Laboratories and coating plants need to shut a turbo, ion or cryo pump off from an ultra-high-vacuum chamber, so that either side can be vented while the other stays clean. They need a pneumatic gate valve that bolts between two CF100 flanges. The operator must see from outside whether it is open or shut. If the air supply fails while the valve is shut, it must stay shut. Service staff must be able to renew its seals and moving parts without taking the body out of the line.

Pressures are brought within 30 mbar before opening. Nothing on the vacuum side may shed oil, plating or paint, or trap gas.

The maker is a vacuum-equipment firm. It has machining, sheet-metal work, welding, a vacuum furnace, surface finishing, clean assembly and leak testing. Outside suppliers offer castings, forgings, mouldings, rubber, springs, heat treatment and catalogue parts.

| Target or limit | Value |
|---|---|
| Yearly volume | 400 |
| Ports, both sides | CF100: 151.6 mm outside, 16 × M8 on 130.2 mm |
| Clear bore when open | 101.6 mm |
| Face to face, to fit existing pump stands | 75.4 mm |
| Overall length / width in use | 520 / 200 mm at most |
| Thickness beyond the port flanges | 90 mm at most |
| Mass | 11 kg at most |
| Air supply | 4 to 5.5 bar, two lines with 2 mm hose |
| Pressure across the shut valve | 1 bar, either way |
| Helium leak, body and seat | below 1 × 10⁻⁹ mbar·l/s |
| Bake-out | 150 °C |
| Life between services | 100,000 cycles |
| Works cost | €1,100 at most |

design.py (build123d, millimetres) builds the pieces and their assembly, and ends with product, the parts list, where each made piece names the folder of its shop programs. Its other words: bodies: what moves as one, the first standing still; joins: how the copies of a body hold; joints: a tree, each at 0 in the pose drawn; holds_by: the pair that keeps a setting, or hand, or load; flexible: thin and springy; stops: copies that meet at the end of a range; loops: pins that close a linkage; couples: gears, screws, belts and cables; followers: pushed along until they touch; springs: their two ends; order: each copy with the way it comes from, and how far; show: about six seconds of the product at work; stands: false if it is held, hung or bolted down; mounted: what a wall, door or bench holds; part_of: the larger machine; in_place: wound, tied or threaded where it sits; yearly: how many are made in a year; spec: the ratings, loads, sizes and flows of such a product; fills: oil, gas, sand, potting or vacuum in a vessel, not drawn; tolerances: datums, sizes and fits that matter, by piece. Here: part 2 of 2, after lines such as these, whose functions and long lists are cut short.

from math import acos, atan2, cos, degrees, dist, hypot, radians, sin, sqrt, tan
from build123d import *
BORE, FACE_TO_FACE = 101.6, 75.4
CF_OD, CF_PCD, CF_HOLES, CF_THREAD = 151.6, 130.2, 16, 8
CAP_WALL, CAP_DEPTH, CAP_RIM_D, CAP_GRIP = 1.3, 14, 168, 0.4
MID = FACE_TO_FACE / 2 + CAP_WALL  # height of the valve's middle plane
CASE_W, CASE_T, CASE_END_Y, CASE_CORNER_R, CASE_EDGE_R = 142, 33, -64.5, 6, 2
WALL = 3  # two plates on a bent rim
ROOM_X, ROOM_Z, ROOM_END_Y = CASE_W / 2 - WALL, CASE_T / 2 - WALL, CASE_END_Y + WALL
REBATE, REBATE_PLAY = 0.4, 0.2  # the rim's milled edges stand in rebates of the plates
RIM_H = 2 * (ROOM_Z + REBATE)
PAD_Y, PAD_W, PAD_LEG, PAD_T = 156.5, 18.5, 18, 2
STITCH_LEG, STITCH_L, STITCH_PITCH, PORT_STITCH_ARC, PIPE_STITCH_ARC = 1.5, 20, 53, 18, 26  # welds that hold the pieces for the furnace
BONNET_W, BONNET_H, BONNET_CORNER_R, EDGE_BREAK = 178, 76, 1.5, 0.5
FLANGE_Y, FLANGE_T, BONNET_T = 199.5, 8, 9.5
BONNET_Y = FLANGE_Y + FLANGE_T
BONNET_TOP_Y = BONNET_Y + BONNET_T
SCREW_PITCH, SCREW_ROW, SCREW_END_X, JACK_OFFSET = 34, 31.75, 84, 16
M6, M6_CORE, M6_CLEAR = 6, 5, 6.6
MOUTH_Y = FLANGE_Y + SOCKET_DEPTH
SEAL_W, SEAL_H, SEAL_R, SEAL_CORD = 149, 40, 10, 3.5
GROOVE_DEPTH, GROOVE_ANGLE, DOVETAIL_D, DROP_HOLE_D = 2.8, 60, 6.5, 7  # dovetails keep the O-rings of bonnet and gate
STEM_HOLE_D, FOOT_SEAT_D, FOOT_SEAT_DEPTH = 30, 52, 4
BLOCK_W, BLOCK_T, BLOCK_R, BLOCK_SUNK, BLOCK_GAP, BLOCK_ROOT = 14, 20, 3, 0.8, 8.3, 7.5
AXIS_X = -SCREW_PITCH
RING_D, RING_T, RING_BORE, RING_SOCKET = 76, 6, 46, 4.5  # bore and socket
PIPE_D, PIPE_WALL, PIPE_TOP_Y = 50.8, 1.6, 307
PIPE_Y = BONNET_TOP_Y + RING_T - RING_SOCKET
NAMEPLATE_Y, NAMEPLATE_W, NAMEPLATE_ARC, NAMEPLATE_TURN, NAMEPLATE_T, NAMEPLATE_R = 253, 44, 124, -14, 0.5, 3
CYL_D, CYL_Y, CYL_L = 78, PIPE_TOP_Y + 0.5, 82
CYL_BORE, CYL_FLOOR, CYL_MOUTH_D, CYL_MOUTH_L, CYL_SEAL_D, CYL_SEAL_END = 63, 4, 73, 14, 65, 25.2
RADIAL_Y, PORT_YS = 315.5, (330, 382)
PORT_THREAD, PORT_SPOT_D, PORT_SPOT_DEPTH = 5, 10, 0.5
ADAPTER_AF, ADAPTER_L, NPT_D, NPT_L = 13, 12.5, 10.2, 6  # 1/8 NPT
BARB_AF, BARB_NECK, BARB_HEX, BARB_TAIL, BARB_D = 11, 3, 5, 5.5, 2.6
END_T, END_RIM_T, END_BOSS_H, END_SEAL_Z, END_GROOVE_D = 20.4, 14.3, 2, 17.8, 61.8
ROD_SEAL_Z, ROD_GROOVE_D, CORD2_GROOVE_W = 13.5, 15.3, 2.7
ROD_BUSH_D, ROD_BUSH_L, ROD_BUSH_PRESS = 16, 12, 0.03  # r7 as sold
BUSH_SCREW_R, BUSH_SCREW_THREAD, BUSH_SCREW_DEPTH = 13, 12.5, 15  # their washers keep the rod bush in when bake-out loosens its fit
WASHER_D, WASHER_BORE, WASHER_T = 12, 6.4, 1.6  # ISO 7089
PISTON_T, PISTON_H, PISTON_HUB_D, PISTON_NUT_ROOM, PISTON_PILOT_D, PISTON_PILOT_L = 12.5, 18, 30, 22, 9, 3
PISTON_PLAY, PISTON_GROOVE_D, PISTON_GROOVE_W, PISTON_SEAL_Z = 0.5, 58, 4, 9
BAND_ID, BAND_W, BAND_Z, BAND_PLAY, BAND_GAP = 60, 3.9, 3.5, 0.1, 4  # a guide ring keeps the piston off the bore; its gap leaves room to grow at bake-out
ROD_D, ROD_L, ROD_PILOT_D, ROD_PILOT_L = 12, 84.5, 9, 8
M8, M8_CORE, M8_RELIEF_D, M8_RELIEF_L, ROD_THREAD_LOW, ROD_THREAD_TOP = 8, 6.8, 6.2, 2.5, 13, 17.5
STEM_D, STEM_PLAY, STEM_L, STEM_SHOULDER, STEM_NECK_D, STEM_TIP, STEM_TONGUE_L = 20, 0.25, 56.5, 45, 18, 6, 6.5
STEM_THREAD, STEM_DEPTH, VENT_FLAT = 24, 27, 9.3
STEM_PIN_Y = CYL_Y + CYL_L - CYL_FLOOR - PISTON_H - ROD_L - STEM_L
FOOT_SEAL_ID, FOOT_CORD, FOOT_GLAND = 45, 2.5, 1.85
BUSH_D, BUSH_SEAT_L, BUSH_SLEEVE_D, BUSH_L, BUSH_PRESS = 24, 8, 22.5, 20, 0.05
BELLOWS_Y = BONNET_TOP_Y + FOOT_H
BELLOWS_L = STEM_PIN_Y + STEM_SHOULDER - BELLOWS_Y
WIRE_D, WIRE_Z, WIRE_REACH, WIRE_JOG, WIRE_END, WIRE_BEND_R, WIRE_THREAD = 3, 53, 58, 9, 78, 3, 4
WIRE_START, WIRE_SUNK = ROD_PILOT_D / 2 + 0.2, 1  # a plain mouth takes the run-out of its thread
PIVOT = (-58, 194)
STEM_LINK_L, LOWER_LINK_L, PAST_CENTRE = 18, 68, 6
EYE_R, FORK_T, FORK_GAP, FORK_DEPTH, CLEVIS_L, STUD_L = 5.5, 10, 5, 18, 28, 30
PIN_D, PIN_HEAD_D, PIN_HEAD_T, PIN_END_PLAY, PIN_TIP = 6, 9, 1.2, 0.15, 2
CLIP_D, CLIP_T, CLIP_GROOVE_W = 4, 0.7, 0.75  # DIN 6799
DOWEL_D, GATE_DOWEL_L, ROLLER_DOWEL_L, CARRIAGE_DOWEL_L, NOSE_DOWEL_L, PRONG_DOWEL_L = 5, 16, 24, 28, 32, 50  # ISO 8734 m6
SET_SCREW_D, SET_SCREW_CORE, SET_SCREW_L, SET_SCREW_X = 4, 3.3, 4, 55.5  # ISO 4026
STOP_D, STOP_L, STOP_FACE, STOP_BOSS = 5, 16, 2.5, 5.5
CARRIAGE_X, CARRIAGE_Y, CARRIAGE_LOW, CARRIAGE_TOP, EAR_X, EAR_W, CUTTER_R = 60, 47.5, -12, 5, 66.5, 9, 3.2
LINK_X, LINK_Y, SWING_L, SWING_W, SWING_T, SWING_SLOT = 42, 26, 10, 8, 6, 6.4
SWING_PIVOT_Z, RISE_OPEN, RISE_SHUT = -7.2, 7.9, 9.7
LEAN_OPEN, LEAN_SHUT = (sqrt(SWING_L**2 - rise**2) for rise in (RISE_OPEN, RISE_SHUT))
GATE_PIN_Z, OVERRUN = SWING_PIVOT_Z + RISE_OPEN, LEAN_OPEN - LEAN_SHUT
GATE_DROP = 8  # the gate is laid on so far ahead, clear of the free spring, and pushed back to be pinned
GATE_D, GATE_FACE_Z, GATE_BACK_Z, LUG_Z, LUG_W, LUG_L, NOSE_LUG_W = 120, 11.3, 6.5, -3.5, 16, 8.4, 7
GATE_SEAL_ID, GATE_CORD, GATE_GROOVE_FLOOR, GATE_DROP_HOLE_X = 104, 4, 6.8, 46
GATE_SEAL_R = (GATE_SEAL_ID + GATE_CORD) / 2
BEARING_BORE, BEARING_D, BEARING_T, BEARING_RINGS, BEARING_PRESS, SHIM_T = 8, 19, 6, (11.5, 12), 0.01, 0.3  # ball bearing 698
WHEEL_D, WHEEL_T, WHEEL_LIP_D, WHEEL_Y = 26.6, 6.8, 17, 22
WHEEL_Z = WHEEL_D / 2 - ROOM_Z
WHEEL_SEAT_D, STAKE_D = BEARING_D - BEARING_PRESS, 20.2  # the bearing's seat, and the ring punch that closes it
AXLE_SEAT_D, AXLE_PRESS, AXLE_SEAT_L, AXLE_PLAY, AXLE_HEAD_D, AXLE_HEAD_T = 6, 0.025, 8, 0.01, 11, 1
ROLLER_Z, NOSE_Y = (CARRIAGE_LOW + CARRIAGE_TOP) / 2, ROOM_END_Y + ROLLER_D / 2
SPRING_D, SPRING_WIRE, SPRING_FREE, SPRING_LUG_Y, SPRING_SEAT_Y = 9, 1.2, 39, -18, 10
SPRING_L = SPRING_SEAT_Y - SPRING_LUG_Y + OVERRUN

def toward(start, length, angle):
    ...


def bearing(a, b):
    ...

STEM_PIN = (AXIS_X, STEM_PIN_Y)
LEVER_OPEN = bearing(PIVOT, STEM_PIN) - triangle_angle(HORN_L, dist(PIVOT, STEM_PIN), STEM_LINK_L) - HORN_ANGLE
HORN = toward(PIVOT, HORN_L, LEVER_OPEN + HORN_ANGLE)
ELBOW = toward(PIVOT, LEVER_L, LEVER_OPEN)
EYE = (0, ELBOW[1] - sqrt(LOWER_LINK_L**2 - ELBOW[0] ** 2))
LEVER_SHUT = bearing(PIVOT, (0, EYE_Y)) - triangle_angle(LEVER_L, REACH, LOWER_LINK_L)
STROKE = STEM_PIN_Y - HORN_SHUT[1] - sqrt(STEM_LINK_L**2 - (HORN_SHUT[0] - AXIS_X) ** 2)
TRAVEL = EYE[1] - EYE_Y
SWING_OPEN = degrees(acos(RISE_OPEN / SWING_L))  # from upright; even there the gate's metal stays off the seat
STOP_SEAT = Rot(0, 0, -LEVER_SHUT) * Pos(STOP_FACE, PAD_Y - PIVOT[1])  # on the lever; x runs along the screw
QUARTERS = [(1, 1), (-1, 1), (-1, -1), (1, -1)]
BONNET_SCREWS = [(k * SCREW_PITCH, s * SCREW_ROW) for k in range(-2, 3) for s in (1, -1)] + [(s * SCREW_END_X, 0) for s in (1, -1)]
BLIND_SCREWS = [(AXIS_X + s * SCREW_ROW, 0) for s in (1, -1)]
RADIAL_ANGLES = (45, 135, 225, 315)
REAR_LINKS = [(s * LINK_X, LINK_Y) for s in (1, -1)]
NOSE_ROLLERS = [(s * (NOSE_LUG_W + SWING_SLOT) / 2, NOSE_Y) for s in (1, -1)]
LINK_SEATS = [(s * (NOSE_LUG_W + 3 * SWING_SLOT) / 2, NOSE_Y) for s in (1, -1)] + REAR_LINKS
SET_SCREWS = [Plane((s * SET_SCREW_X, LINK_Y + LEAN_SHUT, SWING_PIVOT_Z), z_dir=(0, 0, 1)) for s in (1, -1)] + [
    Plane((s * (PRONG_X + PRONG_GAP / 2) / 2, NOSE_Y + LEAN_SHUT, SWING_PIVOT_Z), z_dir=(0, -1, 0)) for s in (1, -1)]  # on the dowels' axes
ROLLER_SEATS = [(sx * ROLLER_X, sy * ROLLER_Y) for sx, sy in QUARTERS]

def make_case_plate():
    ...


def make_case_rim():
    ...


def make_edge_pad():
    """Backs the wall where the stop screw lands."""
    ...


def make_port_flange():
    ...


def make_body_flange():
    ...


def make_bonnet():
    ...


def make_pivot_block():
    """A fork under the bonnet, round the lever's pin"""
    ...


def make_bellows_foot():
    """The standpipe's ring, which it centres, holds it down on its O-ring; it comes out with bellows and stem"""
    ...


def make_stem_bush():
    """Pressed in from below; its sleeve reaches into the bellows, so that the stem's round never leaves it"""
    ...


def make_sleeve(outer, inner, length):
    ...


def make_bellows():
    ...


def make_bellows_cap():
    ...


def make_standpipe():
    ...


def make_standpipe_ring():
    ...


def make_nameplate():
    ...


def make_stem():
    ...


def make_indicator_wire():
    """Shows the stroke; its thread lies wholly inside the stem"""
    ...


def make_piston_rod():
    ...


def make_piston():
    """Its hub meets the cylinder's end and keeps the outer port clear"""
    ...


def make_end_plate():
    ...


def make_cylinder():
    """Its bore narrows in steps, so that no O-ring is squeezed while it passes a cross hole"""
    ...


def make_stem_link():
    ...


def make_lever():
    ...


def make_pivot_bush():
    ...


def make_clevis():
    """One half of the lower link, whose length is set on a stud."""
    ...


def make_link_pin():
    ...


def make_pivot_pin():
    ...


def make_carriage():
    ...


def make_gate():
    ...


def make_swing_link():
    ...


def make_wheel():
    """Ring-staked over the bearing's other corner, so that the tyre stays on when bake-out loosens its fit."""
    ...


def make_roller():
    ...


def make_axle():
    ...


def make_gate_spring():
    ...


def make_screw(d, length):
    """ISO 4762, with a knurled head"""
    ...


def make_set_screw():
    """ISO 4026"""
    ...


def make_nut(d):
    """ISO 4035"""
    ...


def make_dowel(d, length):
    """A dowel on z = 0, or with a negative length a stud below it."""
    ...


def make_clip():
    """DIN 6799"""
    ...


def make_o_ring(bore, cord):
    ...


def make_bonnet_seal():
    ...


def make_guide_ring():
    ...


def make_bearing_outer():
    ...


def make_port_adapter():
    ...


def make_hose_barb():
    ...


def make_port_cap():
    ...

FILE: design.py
# Stitch welds

def make_stitch(d=0, arc=0):
    """A fillet bead that stands on z = 0: straight along y, or over an arc round a diameter."""
    with BuildPart() as bead:
        with BuildSketch(Plane.XZ.rotated((0, 0, -arc / 2))), Locations((d / 2, 0)):
            Circle(STITCH_LEG)
            Rectangle(STITCH_LEG, STITCH_LEG, align=Align.MIN, mode=Mode.INTERSECT)
        if arc:
            revolve(axis=Axis.Z, revolution_arc=arc)
        else:
            extrude(amount=STITCH_L / 2, both=True)
    return bead.part


# Places

def at(x, y, z=0, angle=0):
    return Pos(x, y, MID + z) * Rot(0, 0, angle)


def along(y, x=AXIS_X, z=0):
    """A piece's z runs along the actuator."""
    return at(x, y, z) * Rot(-90, 0, 0)


def outward(side):
    return Rot(0, side * 90, 0)


FLIP = Rot(180, 0, 0)
CARRIAGE, GATE = at(0, TRAVEL), at(0, TRAVEL - OVERRUN)
LEVER = at(*PIVOT, angle=LEVER_OPEN)
LOWER_LINK = at(*EYE, angle=bearing(EYE, ELBOW))
PINS = (STEM_PIN, HORN, ELBOW, EYE)
ROD_Y = STEM_PIN_Y + STEM_L
PISTON_Y = ROD_Y + ROD_L
WHEEL_SEATS = [CARRIAGE * Pos(sx * CARRIAGE_X, sy * WHEEL_Y, WHEEL_Z) * outward(sx) for sx, sy in QUARTERS]
CLIP_Z = -PIN_END_PLAY - CLIP_GROOVE_W
RING_SEATS = PolarLocations(SCREW_ROW, 4).local_locations
BUSH_SCREW_SEATS = PolarLocations(BUSH_SCREW_R, 2).local_locations

if __name__ == "__main__":
    plate, flange, ring, stem_link, clevis = make_case_plate(), make_port_flange(), make_standpipe_ring(), make_stem_link(), make_clevis()
    pin, clip, swing_link, wheel, axle, roller = make_link_pin(), make_clip(), make_swing_link(), make_wheel(), make_axle(), make_roller()
    short_screw, end_screw, screw, long_screw = (make_screw(M6, length) for length in (12, 14, 16, 22))
    link_nut, set_screw, adapter, barb = make_nut(M6), make_set_screw(), make_port_adapter(), make_hose_barb()
    inner_ring, outer_ring, shim = make_sleeve(BEARING_RINGS[0], BEARING_BORE, BEARING_T), make_bearing_outer(), make_sleeve(AXLE_HEAD_D, BEARING_BORE, SHIM_T)
    case_stitch, port_stitch, pipe_stitch = make_stitch(), make_stitch(CF_OD, PORT_STITCH_ARC), make_stitch(PIPE_D, PIPE_STITCH_ARC)
    port_x = AXIS_X + CYL_D / 2 - PORT_SPOT_DEPTH
    stop_head = -ROOM_X - PIVOT[0] + STOP_D - STOP_FACE
    assembly = Compound(children=[
        at(0, 0, ROOM_Z) * plate,  # Case plate-1
        at(0, 0, -ROOM_Z) * Rot(0, 180, 0) * plate,  # Case plate-2
        at(0, CASE_END_Y) * make_case_rim(),  # Case rim-1
        at(0, 0, CASE_T / 2) * flange,  # Port flange-1
        at(0, 0, -CASE_T / 2) * FLIP * flange,  # Port flange-2
        along(FLANGE_Y, 0) * make_body_flange(),  # Body flange-1
        along(PAD_Y, -CASE_W / 2 - PAD_T) * Rot(0, 0, -90) * make_edge_pad(),  # Edge pad-1
        *[at(k * STITCH_PITCH, FLANGE_Y) * Rot(0, a, 0) * Pos(0, 0, CASE_T / 2) * Rot(0, 0, -90) * case_stitch for a in (0, 180) for k in (-1, 0, 1)],  # Case stitch
        *[at(0, 0) * Rot(a, 0, 0) * Pos(0, 0, CASE_T / 2) * Rot(0, 0, b) * port_stitch for a in (0, 180) for b in RADIAL_ANGLES],  # Port stitch
        make_port_cap(),  # Port cap-1
        along(BONNET_Y, 0) * make_bonnet(),  # Bonnet-1
        along(BONNET_Y + GROOVE_DEPTH - SEAL_CORD / 2, 0) * make_bonnet_seal(),  # Bonnet O-ring-1
        along(PIVOT[1], PIVOT[0]) * make_pivot_block(),  # Pivot block-1
        at(*PIVOT, BLOCK_T / 2) * make_pivot_pin(),  # Pivot pin-1
        along(BONNET_TOP_Y) * make_bellows_foot(),  # Bellows foot-1
        along(BONNET_TOP_Y - FOOT_SEAT_DEPTH + FOOT_GLAND / 2) * make_o_ring(FOOT_SEAL_ID, FOOT_CORD),  # Foot O-ring-1
        along(BONNET_TOP_Y) * make_stem_bush(),  # Stem bush-1
        along(BELLOWS_Y) * make_bellows(),  # Bellows-1
        along(BELLOWS_Y + BELLOWS_L) * make_bellows_cap(),  # Bellows cap-1
        along(PIPE_Y) * make_standpipe(),  # Standpipe-1
        along(BONNET_TOP_Y) * ring,  # Standpipe ring-1
        along(PIPE_TOP_Y) * FLIP * ring,  # Standpipe ring-2
        *[seat * Pos(0, 0, RING_T) * Rot(0, 0, a) * pipe_stitch for seat in (along(BONNET_TOP_Y), along(PIPE_TOP_Y) * FLIP) for a in RADIAL_ANGLES],  # Pipe stitch
        along(NAMEPLATE_Y) * Rot(0, 0, NAMEPLATE_TURN - 90) * make_nameplate(),  # Nameplate-1
        *[along(BONNET_TOP_Y, x, z) * screw for x, z in BONNET_SCREWS if x != AXIS_X],  # Bonnet screw
        *[along(BONNET_TOP_Y + RING_T, x, z) * long_screw for x, z in BONNET_SCREWS if x == AXIS_X],  # Through screw
        *[along(BONNET_TOP_Y + RING_T, x, z) * short_screw for x, z in BLIND_SCREWS],  # Standpipe screw
        along(PIPE_TOP_Y) * make_end_plate(),  # End plate-1
        *[along(PIPE_TOP_Y - RING_T) * seat * FLIP * end_screw for seat in RING_SEATS],  # End plate screw
        along(PIPE_TOP_Y - END_BOSS_H) * make_sleeve(ROD_BUSH_D + ROD_BUSH_PRESS, ROD_D, ROD_BUSH_L),  # Rod bush-1
        *[along(PIPE_TOP_Y - END_BOSS_H - WASHER_T) * seat * make_sleeve(WASHER_D, WASHER_BORE, WASHER_T) for seat in BUSH_SCREW_SEATS],  # Bush washer
        *[along(PIPE_TOP_Y - END_BOSS_H - WASHER_T) * seat * FLIP * short_screw for seat in BUSH_SCREW_SEATS],  # Bush screw
        along(PIPE_TOP_Y + ROD_SEAL_Z) * make_o_ring(11.5, 2),  # Rod O-ring-1
        along(PIPE_TOP_Y + END_SEAL_Z) * make_o_ring(END_GROOVE_D, 2),  # End plate O-ring-1
        along(CYL_Y) * make_cylinder(),  # Cylinder-1
        *[along(RADIAL_Y) * Rot(0, 0, a) * Pos(CYL_D / 2, 0) * outward(1) * short_screw for a in RADIAL_ANGLES],  # Cylinder screw
        *[at(port_x, y) * outward(1) * adapter for y in PORT_YS],  # Port adapter
        *[at(port_x + ADAPTER_L + BARB_NECK, y) * outward(1) * Rot(0, 0, 30) * barb for y in PORT_YS],  # Hose barb
        along(STEM_PIN_Y) * make_stem(),  # Stem-1
        at(AXIS_X, STEM_PIN_Y + WIRE_Z) * make_indicator_wire(),  # Indicator wire-1
        along(ROD_Y) * make_piston_rod(),  # Piston rod-1
        along(PISTON_Y) * make_piston(),  # Piston-1
        along(PISTON_Y + PISTON_SEAL_Z) * make_o_ring(PISTON_GROOVE_D, 3),  # Piston O-ring-1
        along(PISTON_Y + BAND_Z - BAND_W / 2) * make_guide_ring(),  # Guide ring-1
        along(PISTON_Y + PISTON_T) * make_nut(8),  # Piston nut-1
        *[at(*HORN, z, bearing(HORN, STEM_PIN)) * stem_link for z in (FORK_GAP / 2, -FORK_T / 2)],  # Stem link
        LEVER * make_lever(),  # Lever-1
        LEVER * make_pivot_bush(),  # Pivot bush-1
        LEVER * STOP_SEAT * Pos(stop_head, 0) * outward(-1) * make_screw(STOP_D, STOP_L),  # Stop screw-1
        LEVER * STOP_SEAT * outward(-1) * Rot(0, 0, 30) * make_nut(STOP_D),  # Stop nut-1
        LOWER_LINK * Pos(LOWER_LINK_L, 0) * Rot(0, 0, 180) * clevis,  # Clevis-1
        LOWER_LINK * clevis,  # Clevis-2
        LOWER_LINK * Pos((LOWER_LINK_L + STUD_L) / 2, 0) * outward(1) * make_dowel(M6, -STUD_L),  # Link stud-1
        *[LOWER_LINK * Pos(x, 0) * outward(s) * Rot(0, 0, 30) * link_nut for x, s in ((LOWER_LINK_L - CLEVIS_L, -1), (CLEVIS_L, 1))],  # Link nut
        *[at(*p, FORK_T / 2) * pin for p in PINS],  # Link pin
        *[at(*p, CLIP_Z - FORK_T / 2, -90) * clip for p in PINS],  # Pin clip
        at(*PIVOT, CLIP_Z - BLOCK_T / 2, 90) * clip,  # Pin clip-5
        CARRIAGE * make_carriage(),  # Carriage-1
        *[seat * axle for seat in WHEEL_SEATS],  # Axle
        *[seat * shim for seat in WHEEL_SEATS],  # Wheel shim
        *[seat * Pos(0, 0, SHIM_T) * inner_ring for seat in WHEEL_SEATS],  # Bearing inner ring
        *[seat * Pos(0, 0, SHIM_T) * outer_ring for seat in WHEEL_SEATS],  # Bearing outer ring
        *[seat * Pos(0, 0, SHIM_T) * wheel for seat in WHEEL_SEATS],  # Wheel
        *[CARRIAGE * Pos(x, y, ROLLER_Z) * roller for x, y in ROLLER_SEATS],  # Roller
        GATE * Pos(*NOSE_ROLLERS[0], GATE_PIN_Z) * outward(1) * roller,  # Roller-5
        GATE * Pos(*NOSE_ROLLERS[1], GATE_PIN_Z) * outward(1) * roller,  # Roller-6
        *[CARRIAGE * Pos(x, y, -ROLLER_DOWEL_L / 2) * make_dowel(DOWEL_D, ROLLER_DOWEL_L) for x, y in ROLLER_SEATS],  # Roller dowel
        *[CARRIAGE * Pos(s * CARRIAGE_X, LINK_Y + LEAN_SHUT, SWING_PIVOT_Z) * outward(-s) * make_dowel(DOWEL_D, CARRIAGE_DOWEL_L) for s in (1, -1)],  # Carriage dowel
        CARRIAGE * Pos(-PRONG_DOWEL_L / 2, NOSE_Y + LEAN_SHUT, SWING_PIVOT_Z) * outward(1) * make_dowel(DOWEL_D, PRONG_DOWEL_L),  # Prong dowel-1
        *[CARRIAGE * seat.location * Pos(0, 0, DOWEL_D / 2 + SET_SCREW_L) * set_screw for seat in SET_SCREWS],  # Set screw
        *[GATE * Pos(x, y, GATE_PIN_Z) * Rot(SWING_OPEN, 0, 0) * outward(1) * swing_link for x, y in LINK_SEATS],  # Swing link
        *[GATE * Pos(x - GATE_DOWEL_L / 2, y, GATE_PIN_Z) * outward(1) * make_dowel(DOWEL_D, GATE_DOWEL_L) for x, y in REAR_LINKS],  # Gate dowel
        GATE * Pos(-NOSE_DOWEL_L / 2, NOSE_Y, GATE_PIN_Z) * outward(1) * make_dowel(DOWEL_D, NOSE_DOWEL_L),  # Nose dowel-1
        GATE * make_gate(),  # Gate-1
        GATE * Pos(0, 0, GATE_FACE_Z - GROOVE_DEPTH + GATE_CORD / 2) * make_o_ring(GATE_SEAL_ID, GATE_CORD),  # Gate O-ring-1
        along(TRAVEL + SPRING_SEAT_Y - SPRING_L, 0, GATE_PIN_Z) * make_gate_spring(),  # Gate spring-1
    ])


def copies(name, *numbers):
    return [f"{name}-{n}" for n in numbers]


def made(name, material="stainless steel 304", finish="stainless steel", **more):
    return {name: {"folder": name.lower().replace(" ", "_"), "material": material, "finish": finish, **more}}


def stainless(name):
    return {"bought": name, "material": "stainless steel 304", "finish": "stainless steel"}


def hard_dowel(length):
    return {"bought": f"hardened dowel pin {DOWEL_D} m6 x {length}, stainless, ISO 8734 C1, with PFPE vacuum grease", "material": "stainless steel 440C, hardened", "finish": "ground steel"}


def rubber(name, compound):
    return {"bought": name, "material": f"rubber {compound}", "finish": "black rubber"}


def thread(male, d, pitch, z0, z1):
    return {"male": male, "d": d, "pitch": pitch, "from": [0, 0, z0], "to": [0, 0, z1]}


def point(x, y, z=0):
    return [x, y, MID + z]


def put(*names, way=None, travel=30):
    return {"put": list(names), "from": way, "travel": travel} if way else {"put": list(names)}


def back(way):
    return [-v for v in way]


def beside_pipe(screw, draw, way):
    return {"put": [screw], "path": [[0, draw, 0], [30 * v for v in way]]}


def stem_pushed_in(step, depth, *fixed):
    """The stem is pushed in, against the bellows' spring, until a pin's place is in the open."""
    return {**step, "aside": {copy: [0, depth, 0] for copy in ("Bellows foot-1", "Stem bush-1", "Bellows-1", *fixed)}}


PX, NX, PY, NY, PZ, NZ = [1, 0, 0], [-1, 0, 0], [0, 1, 0], [0, -1, 0], [0, 0, 1], [0, 0, -1]
FOUR = (1, 2, 3, 4)
CARRIAGE_PINS = [*copies("Axle", *FOUR), *copies("Roller dowel", *FOUR)]
UNDER_BONNET = ("Bonnet-1", "Pivot block-1", "Foot O-ring-1")
STITCHES = {**{f"Case stitch-{n + 1}": (f"Case plate-{n // 3 + 1}", "Body flange-1") for n in range(6)},
            **{f"Port stitch-{n + 1}": (f"Case plate-{n // 4 + 1}", f"Port flange-{n // 4 + 1}") for n in range(8)},
            **{f"Pipe stitch-{n + 1}": ("Standpipe-1", f"Standpipe ring-{n // 4 + 1}") for n in range(8)}}
GATE_PINS = ["Nose dowel-1", *copies("Gate dowel", 1, 2)]
SWING_PIVOTS = [point(x, TRAVEL + y + LEAN_SHUT, SWING_PIVOT_Z) for x, y in LINK_SEATS]
GATE_PIVOTS = [point(x, TRAVEL - OVERRUN + y, GATE_PIN_Z) for x, y in LINK_SEATS]
LINK_WAY = [*toward((0, 0), 1, bearing(EYE, ELBOW)), 0]
STOP_WAY = [*toward((0, 0), -1, LEVER_OPEN - LEVER_SHUT), 0]

product = {
    "name": "Pneumatic UHV gate valve DN100CF",
    "yearly": 400,
    "part_of": "vacuum system",
    "stands": False, "mounted": ["Port flange-1", "Port flange-2"],  # in use it is bolted between two CF flanges
    "pieces": {
        **made("Case plate"), **made("Case rim"), **made("Port flange"), **made("Body flange"), **made("Edge pad"),
        **made("Bonnet"), **made("Pivot block"), **made("Bellows foot"), **made("Bellows cap"),
        **made("Bellows", "stainless steel 17-4PH", flexible=True),
        **made("Stem bush", "phosphor bronze", "bronze"), **made("Pivot bush", "phosphor bronze", "bronze"),
        **made("Standpipe"), **made("Standpipe ring"), **made("Nameplate", "aluminium 3003-H14", "aluminium"),
        **made("End plate", "aluminium 6061-T6", "aluminium"),
        **made("Cylinder", "aluminium 6061-T6", "black anodised"),
        **made("Piston", "aluminium 6061-T6", "aluminium", threads=[thread(False, M8, 1.25, PISTON_PILOT_L + EDGE_BREAK, PISTON_T)]),
        **made("Piston rod", threads=[thread(True, M8, 1.25, -ROD_PILOT_L - 2, -ROD_PILOT_L - ROD_THREAD_LOW),
                                      thread(True, M8, 1.25, ROD_L + PISTON_PILOT_L + M8_RELIEF_L, ROD_L + ROD_THREAD_TOP)]),
        **made("Stem", threads=[thread(False, M8, 1.25, STEM_L - ROD_PILOT_L, STEM_L - STEM_THREAD),
                                {"male": False, "d": WIRE_D, "pitch": 0.5, "from": [STEM_NECK_D / 2 - WIRE_SUNK, 0, WIRE_Z], "to": [ROD_PILOT_D / 2, 0, WIRE_Z]}]),
        **made("Indicator wire", threads=[{"male": True, "d": WIRE_D, "pitch": 0.5,
                                           "from": [WIRE_START, 0, 0], "to": [WIRE_START + WIRE_THREAD, 0, 0]}]),
        **made("Stem link"), **made("Lever", "stainless steel 17-4PH"), **made("Clevis"),
        **made("Link pin", "stainless steel 17-4PH"), **made("Pivot pin", "stainless steel 17-4PH"),
        **made("Carriage"), **made("Gate"), **made("Axle", "stainless steel 17-4PH"), **made("Gate spring"),
        **made("Swing link", "phosphor bronze", "bronze"), **made("Wheel", "phosphor bronze", "bronze", set=True), **made("Roller", "phosphor bronze", "bronze"),
        "Bonnet screw": stainless("ISO4762 M6x16"), "End plate screw": stainless("ISO4762 M6x14"), "Through screw": stainless("ISO4762 M6x22"),
        "Standpipe screw": stainless("ISO4762 M6x12"), "Cylinder screw": stainless("ISO4762 M6x12"), "Stop screw": stainless("ISO4762 M5x16"),
        "Bush screw": stainless("ISO4762 M6x12"), "Bush washer": stainless("ISO7089 M6"),
        "Stop nut": stainless("ISO4035 M5"), "Link nut": stainless("ISO4035 M6"), "Piston nut": stainless("ISO4035 M8"),
        "Link stud": stainless("ROD M6x30"), "Pin clip": stainless("DIN6799 4"), "Set screw": stainless("ISO4026 M4x4"),
        "Roller dowel": hard_dowel(ROLLER_DOWEL_L), "Gate dowel": hard_dowel(GATE_DOWEL_L), "Carriage dowel": hard_dowel(CARRIAGE_DOWEL_L),
        "Nose dowel": hard_dowel(NOSE_DOWEL_L), "Prong dowel": hard_dowel(PRONG_DOWEL_L),
        **{f"Bearing {ring} ring": {"bought": "BEARING 698", "material": "stainless steel 440C, with PFPE vacuum grease", "finish": "ground steel"} for ring in ("inner", "outer")},
        "Wheel shim": stainless("shim ring 8 x 11 x 0.3, stainless"),
        **{f"{place} stitch": stainless("TIG filler ER308L, laid as a stitch weld") for place in ("Case", "Port", "Pipe")},
        "Gate O-ring": rubber("ORING 104x4", "FKM"), "Bonnet O-ring": rubber("O-ring 110 x 3.5 FKM, laid in its groove", "FKM"), "Foot O-ring": rubber("ORING 45x2.5", "FKM"),
        "Piston O-ring": rubber("ORING 58x3", "FKM"), "Rod O-ring": rubber("ORING 11.5x2", "FKM"), "End plate O-ring": rubber("ORING 61x2", "FKM"),
        "Guide ring": {"bought": f"split piston guide ring 63 x 60 x 3.9, PTFE, cut to a {BAND_GAP} mm gap", "material": "PTFE", "finish": "brown plastic", "grams": 3, "flexible": True},
        "Rod bush": {"bought": "sintered bronze bush 12 x 16 x 12, soaked with PFPE oil", "material": "sintered bronze SINT-A50, oil-soaked", "finish": "bronze", "grams": 7},
        "Port adapter": {"bought": "hexagon adapter M5 male to 1/8 NPT female, with sealing collar", "material": "aluminium", "finish": "black anodised",
                         "grams": 3, "threads": [thread(True, PORT_THREAD, 0.8, 0, -5), thread(False, NPT_D, 0.94, ADAPTER_L, ADAPTER_L - NPT_L - 2)]},
        "Hose barb": {"bought": "hose barb 1/8 NPT for 2 mm hose, brass", "material": "brass", "finish": "brass", "grams": 10,
                      "threads": [thread(True, NPT_D, 0.94, 0, -BARB_NECK - NPT_L)]},
        "Port cap": {"bought": "push-on flange cap for CF100", "material": "LDPE", "finish": "#c8161d plastic", "grams": 27, "flexible": True},
    },
    "bodies": {
        "frame": ["Case plate-1"],
        "stem": ["Stem-1", "Bellows cap-1", "Indicator wire-1", "Piston rod-1", "Piston-1", "Piston O-ring-1", "Guide ring-1", "Piston nut-1", "Link pin-1", "Pin clip-1"],
        "stem link": copies("Stem link", 1, 2),
        "lever": ["Lever-1", "Pivot bush-1", "Stop screw-1", "Stop nut-1", "Link pin-2", "Pin clip-2"],
        "lower link": ["Link stud-1", *copies("Clevis", 1, 2), *copies("Link nut", 1, 2), *copies("Link pin", 3, 4), *copies("Pin clip", 3, 4)],
        "carriage": ["Carriage-1", *CARRIAGE_PINS, *copies("Carriage dowel", 1, 2), "Prong dowel-1",
                     *[copy for name in ("Set screw", "Wheel shim", "Bearing inner ring") for copy in copies(name, *FOUR)]],
        **{f"wheel {n}": [f"Wheel-{n}", f"Bearing outer ring-{n}"] for n in FOUR},
        **{f"roller {n}": [f"Roller-{n}"] for n in range(1, 7)},
        **{f"swing link {n}": [f"Swing link-{n}"] for n in FOUR},
        "gate": ["Gate-1", "Gate O-ring-1", *GATE_PINS],
    },
    "joins": [
        # vacuum brazed
        *[[f"Case plate-{n}", other, "braze"] for n in (1, 2) for other in ("Case rim-1", f"Port flange-{n}", "Body flange-1", "Edge pad-1")],
        ["Case rim-1", "Body flange-1", "braze"], ["Case rim-1", "Edge pad-1", "braze"],
        ["Pivot block-1", "Bonnet-1", "braze"],
        *[[f"Standpipe ring-{n}", "Standpipe-1", "braze"] for n in (1, 2)],
        *[[stitch, other, "weld"] for stitch, pair in STITCHES.items() for other in pair],  # TIG, from outside, before the furnace
        ["Bellows-1", "Bellows foot-1", "weld"], ["Bellows cap-1", "Stem-1", "weld"],
        # pressed
        ["Stem bush-1", "Bellows foot-1", "press"], ["Rod bush-1", "End plate-1", "press"], ["Pivot bush-1", "Lever-1", "press"],
        *[[f"Wheel-{n}", f"Bearing outer ring-{n}", "stake"] for n in FOUR],  # after pressing
        *[[copy, "Carriage-1", "press"] for copy in CARRIAGE_PINS],
        *[[copy, "Gate-1", "press"] for copy in GATE_PINS],
        ["Piston-1", "Piston rod-1", "glue"], ["Piston rod-1", "Stem-1", "glue"], ["Indicator wire-1", "Stem-1", "glue"],  # threadlocker; it also seals the piston's thread
        ["Nameplate-1", "Standpipe-1", "glue"], ["Port cap-1", "Port flange-2", "press"],  # the cap is pulled off before use
    ],
    "joints": [
        # air holds the valve open; the toggle, past centre, holds it shut without air
        {"name": "stroke", "type": "slide", "on": "frame", "moves": "stem", "at": point(*STEM_PIN), "axis": NY, "range": [0, STROKE], "holds_by": "load"},
        {"name": "stem link", "type": "hinge", "on": "stem", "moves": "stem link", "at": point(*STEM_PIN), "axis": PZ},
        {"name": "lever", "type": "hinge", "on": "frame", "moves": "lever", "at": point(*PIVOT), "axis": NZ},
        {"name": "elbow", "type": "hinge", "on": "lever", "moves": "lower link", "at": point(*ELBOW), "axis": PZ},
        {"name": "carriage", "type": "slide", "on": "frame", "moves": "carriage", "at": point(0, TRAVEL), "axis": NY},  # it rolls
        {"name": "swing 1", "type": "hinge", "on": "carriage", "moves": "swing link 1", "at": SWING_PIVOTS[0], "axis": NX, "range": [0, SWING_OPEN]},
        *[{"name": f"swing {n}", "type": "hinge", "on": "carriage", "moves": f"swing link {n}", "at": SWING_PIVOTS[n - 1], "axis": NX} for n in (2, 3, 4)],
        {"name": "gate", "type": "hinge", "on": "swing link 1", "moves": "gate", "at": GATE_PIVOTS[0], "axis": PX},
        *[{"name": f"wheel {n}", "type": "hinge", "on": "carriage", "moves": f"wheel {n}", "at": list(seat.position), "axis": PX} for n, seat in zip(FOUR, WHEEL_SEATS)],
        *[{"name": f"roller {n}", "type": "hinge", "on": "carriage", "moves": f"roller {n}", "at": point(x, TRAVEL + y, ROLLER_Z), "axis": PZ} for n, (x, y) in zip(FOUR, ROLLER_SEATS)],
        *[{"name": f"roller {n}", "type": "hinge", "on": "gate", "moves": f"roller {n}", "at": point(x, TRAVEL - OVERRUN + y, GATE_PIN_Z), "axis": PX} for n, (x, y) in zip((5, 6), NOSE_ROLLERS)],
    ],
    "loops": [
        {"between": ["stem link", "lever"], "at": point(*HORN), "axis": PZ},
        {"between": ["lower link", "carriage"], "at": point(*EYE), "axis": PZ},
        *[{"between": [f"swing link {n}", "gate"], "at": GATE_PIVOTS[n - 1], "axis": PX} for n in (2, 3, 4)],
    ],
    "couples": [  # no gears: the pins under loops close a parallelogram, which turns its four links alike and keeps the gate level
        {"follows": "gate", "drive": "swing 1", "ratio": 1, "between": ["Gate dowel-2", "Swing link-4"]},
        *[{"follows": f"swing {n}", "drive": "swing 1", "ratio": 1, "between": [f"Swing link-{n}", pin]} for n, pin in enumerate(GATE_PINS, 2)],
    ],
    "followers": [{"joint": "swing 1", "between": ["Roller-5", "Case rim-1"], "toward": -1}],
    "stops": [{"joint": "stroke", "at": 0, "between": ["Piston-1", "Cylinder-1"]},
              {"joint": "stroke", "at": STROKE, "between": ["Stop screw-1", "Case rim-1"]}],
    "springs": [
        {"copy": "Bellows-1", "from": ["frame", point(AXIS_X, BELLOWS_Y)], "to": ["stem", point(AXIS_X, BELLOWS_Y + BELLOWS_L)]},
        {"copy": "Gate spring-1", "from": ["gate", point(0, TRAVEL + SPRING_SEAT_Y - SPRING_L, GATE_PIN_Z)], "to": ["carriage", point(0, TRAVEL + SPRING_SEAT_Y, GATE_PIN_Z)]},
    ],
    "order": [
        put("Case plate-2"), put("Case rim-1", way=PZ), put("Case plate-1", way=PZ),

        put("Port flange-1", way=PZ), put("Port flange-2", way=NZ), put("Edge pad-1", way=NX), put("Body flange-1", way=PY),
        put(*copies("Case stitch", 1, 2, 3), *copies("Port stitch", *FOUR), way=PZ), put(*copies("Case stitch", 4, 5, 6), *copies("Port stitch", 5, 6, 7, 8), way=NZ),
        {"group": "mechanism", "steps": [
            put("Bonnet-1"), put("Pivot block-1", way=NY),
            {"group": "bellows", "steps": [  # welded and leak-tested as a unit; the stem is held by its tongue for the rod
                put("Bellows foot-1"), put("Bellows-1", way=PY), put("Stem-1", way=NY, travel=80), put("Bellows cap-1", way=PY),
                put("Stem bush-1", way=NY), put("Piston rod-1", way=PY), put(*copies("Stem link", 1, 2), way=NY),
                stem_pushed_in(put("Link pin-1", way=PZ), 24), stem_pushed_in(put("Pin clip-1", way=NY, travel=8), 24), put("Foot O-ring-1", way=NY)]},
            put("@bellows", way=PY),
            {"group": "lever", "steps": [put("Lever-1"), put("Pivot bush-1", way=PZ), put("Stop nut-1", way=STOP_WAY), put("Stop screw-1", way=STOP_WAY)]},
            put("@lever", way=NY),
            stem_pushed_in(put("Link pin-2", way=PZ), 16, *UNDER_BONNET), stem_pushed_in(put("Pin clip-2", way=PY, travel=8), 16, *UNDER_BONNET),
            put("Pivot pin-1", way=PZ), put("Pin clip-5", way=NY, travel=10),
            {"group": "carriage", "steps": [
                put("Carriage-1"), put("Gate spring-1", way=PZ),
                {"group": "lower link", "steps": [
                    put("Link stud-1"), put("Link nut-1", way=LINK_WAY), put("Link nut-2", way=back(LINK_WAY)),
                    put("Clevis-1", way=LINK_WAY), put("Clevis-2", way=back(LINK_WAY))]},
                put("@lower link", way=LINK_WAY, travel=60), put("Link pin-4", way=PZ), put("Pin clip-4", way=PY, travel=10),
                {"group": "gate", "steps": [
                    put("Gate-1"), put(*copies("Swing link", 3, 4), way=NZ), put("Gate dowel-1", "Nose dowel-1", way=PX), put("Gate dowel-2", way=NX),
                    put("Roller-5", way=PX), put("Roller-6", way=NX), put("Swing link-1", way=PX), put("Swing link-2", way=NX), put("Gate O-ring-1", way=PZ)]},
                {"put": ["@gate"], "path": [[0, -GATE_DROP, 0], [0, 0, 30]]},
                put("Carriage dowel-1", "Prong dowel-1", way=PX, travel=60), put("Carriage dowel-2", way=NX),
                put(*copies("Set screw", 1, 2), way=PZ), put(*copies("Set screw", 3, 4), way=NY),
                *[step for n, way in zip(FOUR, (PX, NX, NX, PX)) for step in (
                    {"group": f"wheel {n}", "steps": [
                        put(f"Wheel-{n}"), put(f"Bearing inner ring-{n}", f"Bearing outer ring-{n}", way=back(way)),
                        put(f"Axle-{n}", way=way), put(f"Wheel shim-{n}", way=back(way))]},
                    put(f"@wheel {n}", way=way), put(f"Roller-{n}", way=way))],
                put(*copies("Roller dowel", *FOUR), way=PZ)]},
            put("@carriage", way=NY, travel=40), put("Link pin-3", way=PZ), put("Pin clip-3", way=PY, travel=10),
            {"put": ["Bonnet O-ring-1"], "in_place": "opened"}]},  # passed over the carriage and laid in its groove
        put("@mechanism", way=PY, travel=160),
        put(*copies("Bonnet screw", *range(1, 11)), way=PY),
        {"group": "standpipe", "steps": [
            put("Standpipe-1"), put("Standpipe ring-1", way=NY), put("Standpipe ring-2", way=PY),
            put(*copies("Pipe stitch", 1, 2, 7, 8), way=NZ), put(*copies("Pipe stitch", 3, 4, 5, 6), way=PZ), put("Nameplate-1", way=PZ)]},
        put("@standpipe", way=PY, travel=180),
        *[beside_pipe(copy, 24, way) for copy, way in zip(copies("Through screw", 1, 2) + copies("Standpipe screw", 1, 2), (PZ, NZ, PX, NX))],
        {"group": "end plate", "steps": [
            put("End plate-1"), put("Rod O-ring-1", way=NY), put("Rod bush-1", way=NY),
            put(*copies("Bush washer", 1, 2), way=NY), put(*copies("Bush screw", 1, 2), way=NY), put("End plate O-ring-1", way=PY)]},
        put("@end plate", way=PY, travel=90),
        *[beside_pipe(copy, -18, way) for copy, way in zip(copies("End plate screw", *FOUR), (PX, NZ, NX, PZ))],
        put("Indicator wire-1", way=PX),
        put("Piston-1", way=PY), put("Piston nut-1", way=PY), put("Guide ring-1", way=PY), put("Piston O-ring-1", way=PY), put("Cylinder-1", way=PY, travel=90),
        *[put(f"Cylinder screw-{n}", way=[cos(radians(a)), 0, -sin(radians(a))]) for n, a in zip(FOUR, RADIAL_ANGLES)],
        *[step for n in (1, 2) for step in (  # the taper thread is made tight on the bench, not against the M5 neck
            {"group": f"fitting {n}", "steps": [put(f"Port adapter-{n}"), put(f"Hose barb-{n}", way=PX)]}, put(f"@fitting {n}", way=PX))],
        put("Port cap-1", way=NZ),
    ],
    "fills": [{"in": "Case plate-1", "of": "vacuum", "litres": 1}],
    "tolerances": {
        "Port flange": {"features": [{"at": [GATE_SEAL_R, 0, -WALL], "place": 0.05, "ra": 0.8}]},  # the gate's seat
        "Case rim": {"features": [{"at": [0, WALL / 2, RIM_H / 2], "place": 0.04}]},
        "Case plate": {"features": [{"at": [ROOM_X + WALL / 2, MOUTH_Y / 2, REBATE], "place": 0.04}]},
        "Gate": {"features": [{"at": [0, GATE_SEAL_R, GATE_FACE_Z - GROOVE_DEPTH], "place": 0.05, "ra": 0.8}]},
        "Wheel": {"features": [{"at": [WHEEL_D / 2, 0, WHEEL_T / 2], "size": "h9"}, {"at": [WHEEL_SEAT_D / 2, 0, BEARING_T / 2], "size": "JS7"}]},
        "Axle": {"features": [{"at": [(AXLE_SEAT_D + AXLE_PRESS) / 2, 0, -AXLE_SEAT_L / 2], "size": "js7"}]},
        "End plate": {"features": [{"at": [ROD_BUSH_D / 2, 0, 4], "size": "H7"}]},
        "Bellows foot": {"features": [{"at": [BUSH_D / 2, 0, 5], "size": "JS7"}]},
        "Stem bush": {"features": [{"at": [(BUSH_D + BUSH_PRESS) / 2, 0, 4], "size": "js7"}]},
        "Cylinder": {"features": [{"at": [0, CYL_BORE / 2, CYL_L / 2], "size": "H9", "ra": 0.8}]},
    },
    "spec": {
        "size": [BONNET_W, CYL_Y + CYL_L + CAP_RIM_D / 2, MID + CYL_D / 2], "grams": 9700,
        "mates": [[f"Port flange-{n}", face] for n in (1, 2) for face in (f"PCD {CF_PCD}", "M8")],
        "work": [{"drive": "stroke", "by": "fluid", "out": "carriage", "travel": 120, "rated": 1700}],
        "loads": [{"in": "Cylinder-1", "bar": 5.5},
                  {"on": "Gate-1", "newtons": 950, "way": NZ}],  # one bar across the gate, which acts only when it is shut
        "flows": [{"of": "vacuum", "bar": 1, "in": point(0, 0, 30), "out": point(0, 0, -30),
                   "open": {"stroke": 0}, "shut": {"stroke": STROKE}, "bore": BORE}],
    },
    "show": [{"move": {"stroke": STROKE}, "seconds": 2.5}, {"move": {"stroke": STROKE}, "seconds": 1}, {"move": {"stroke": 0}, "seconds": 2.5}],
}
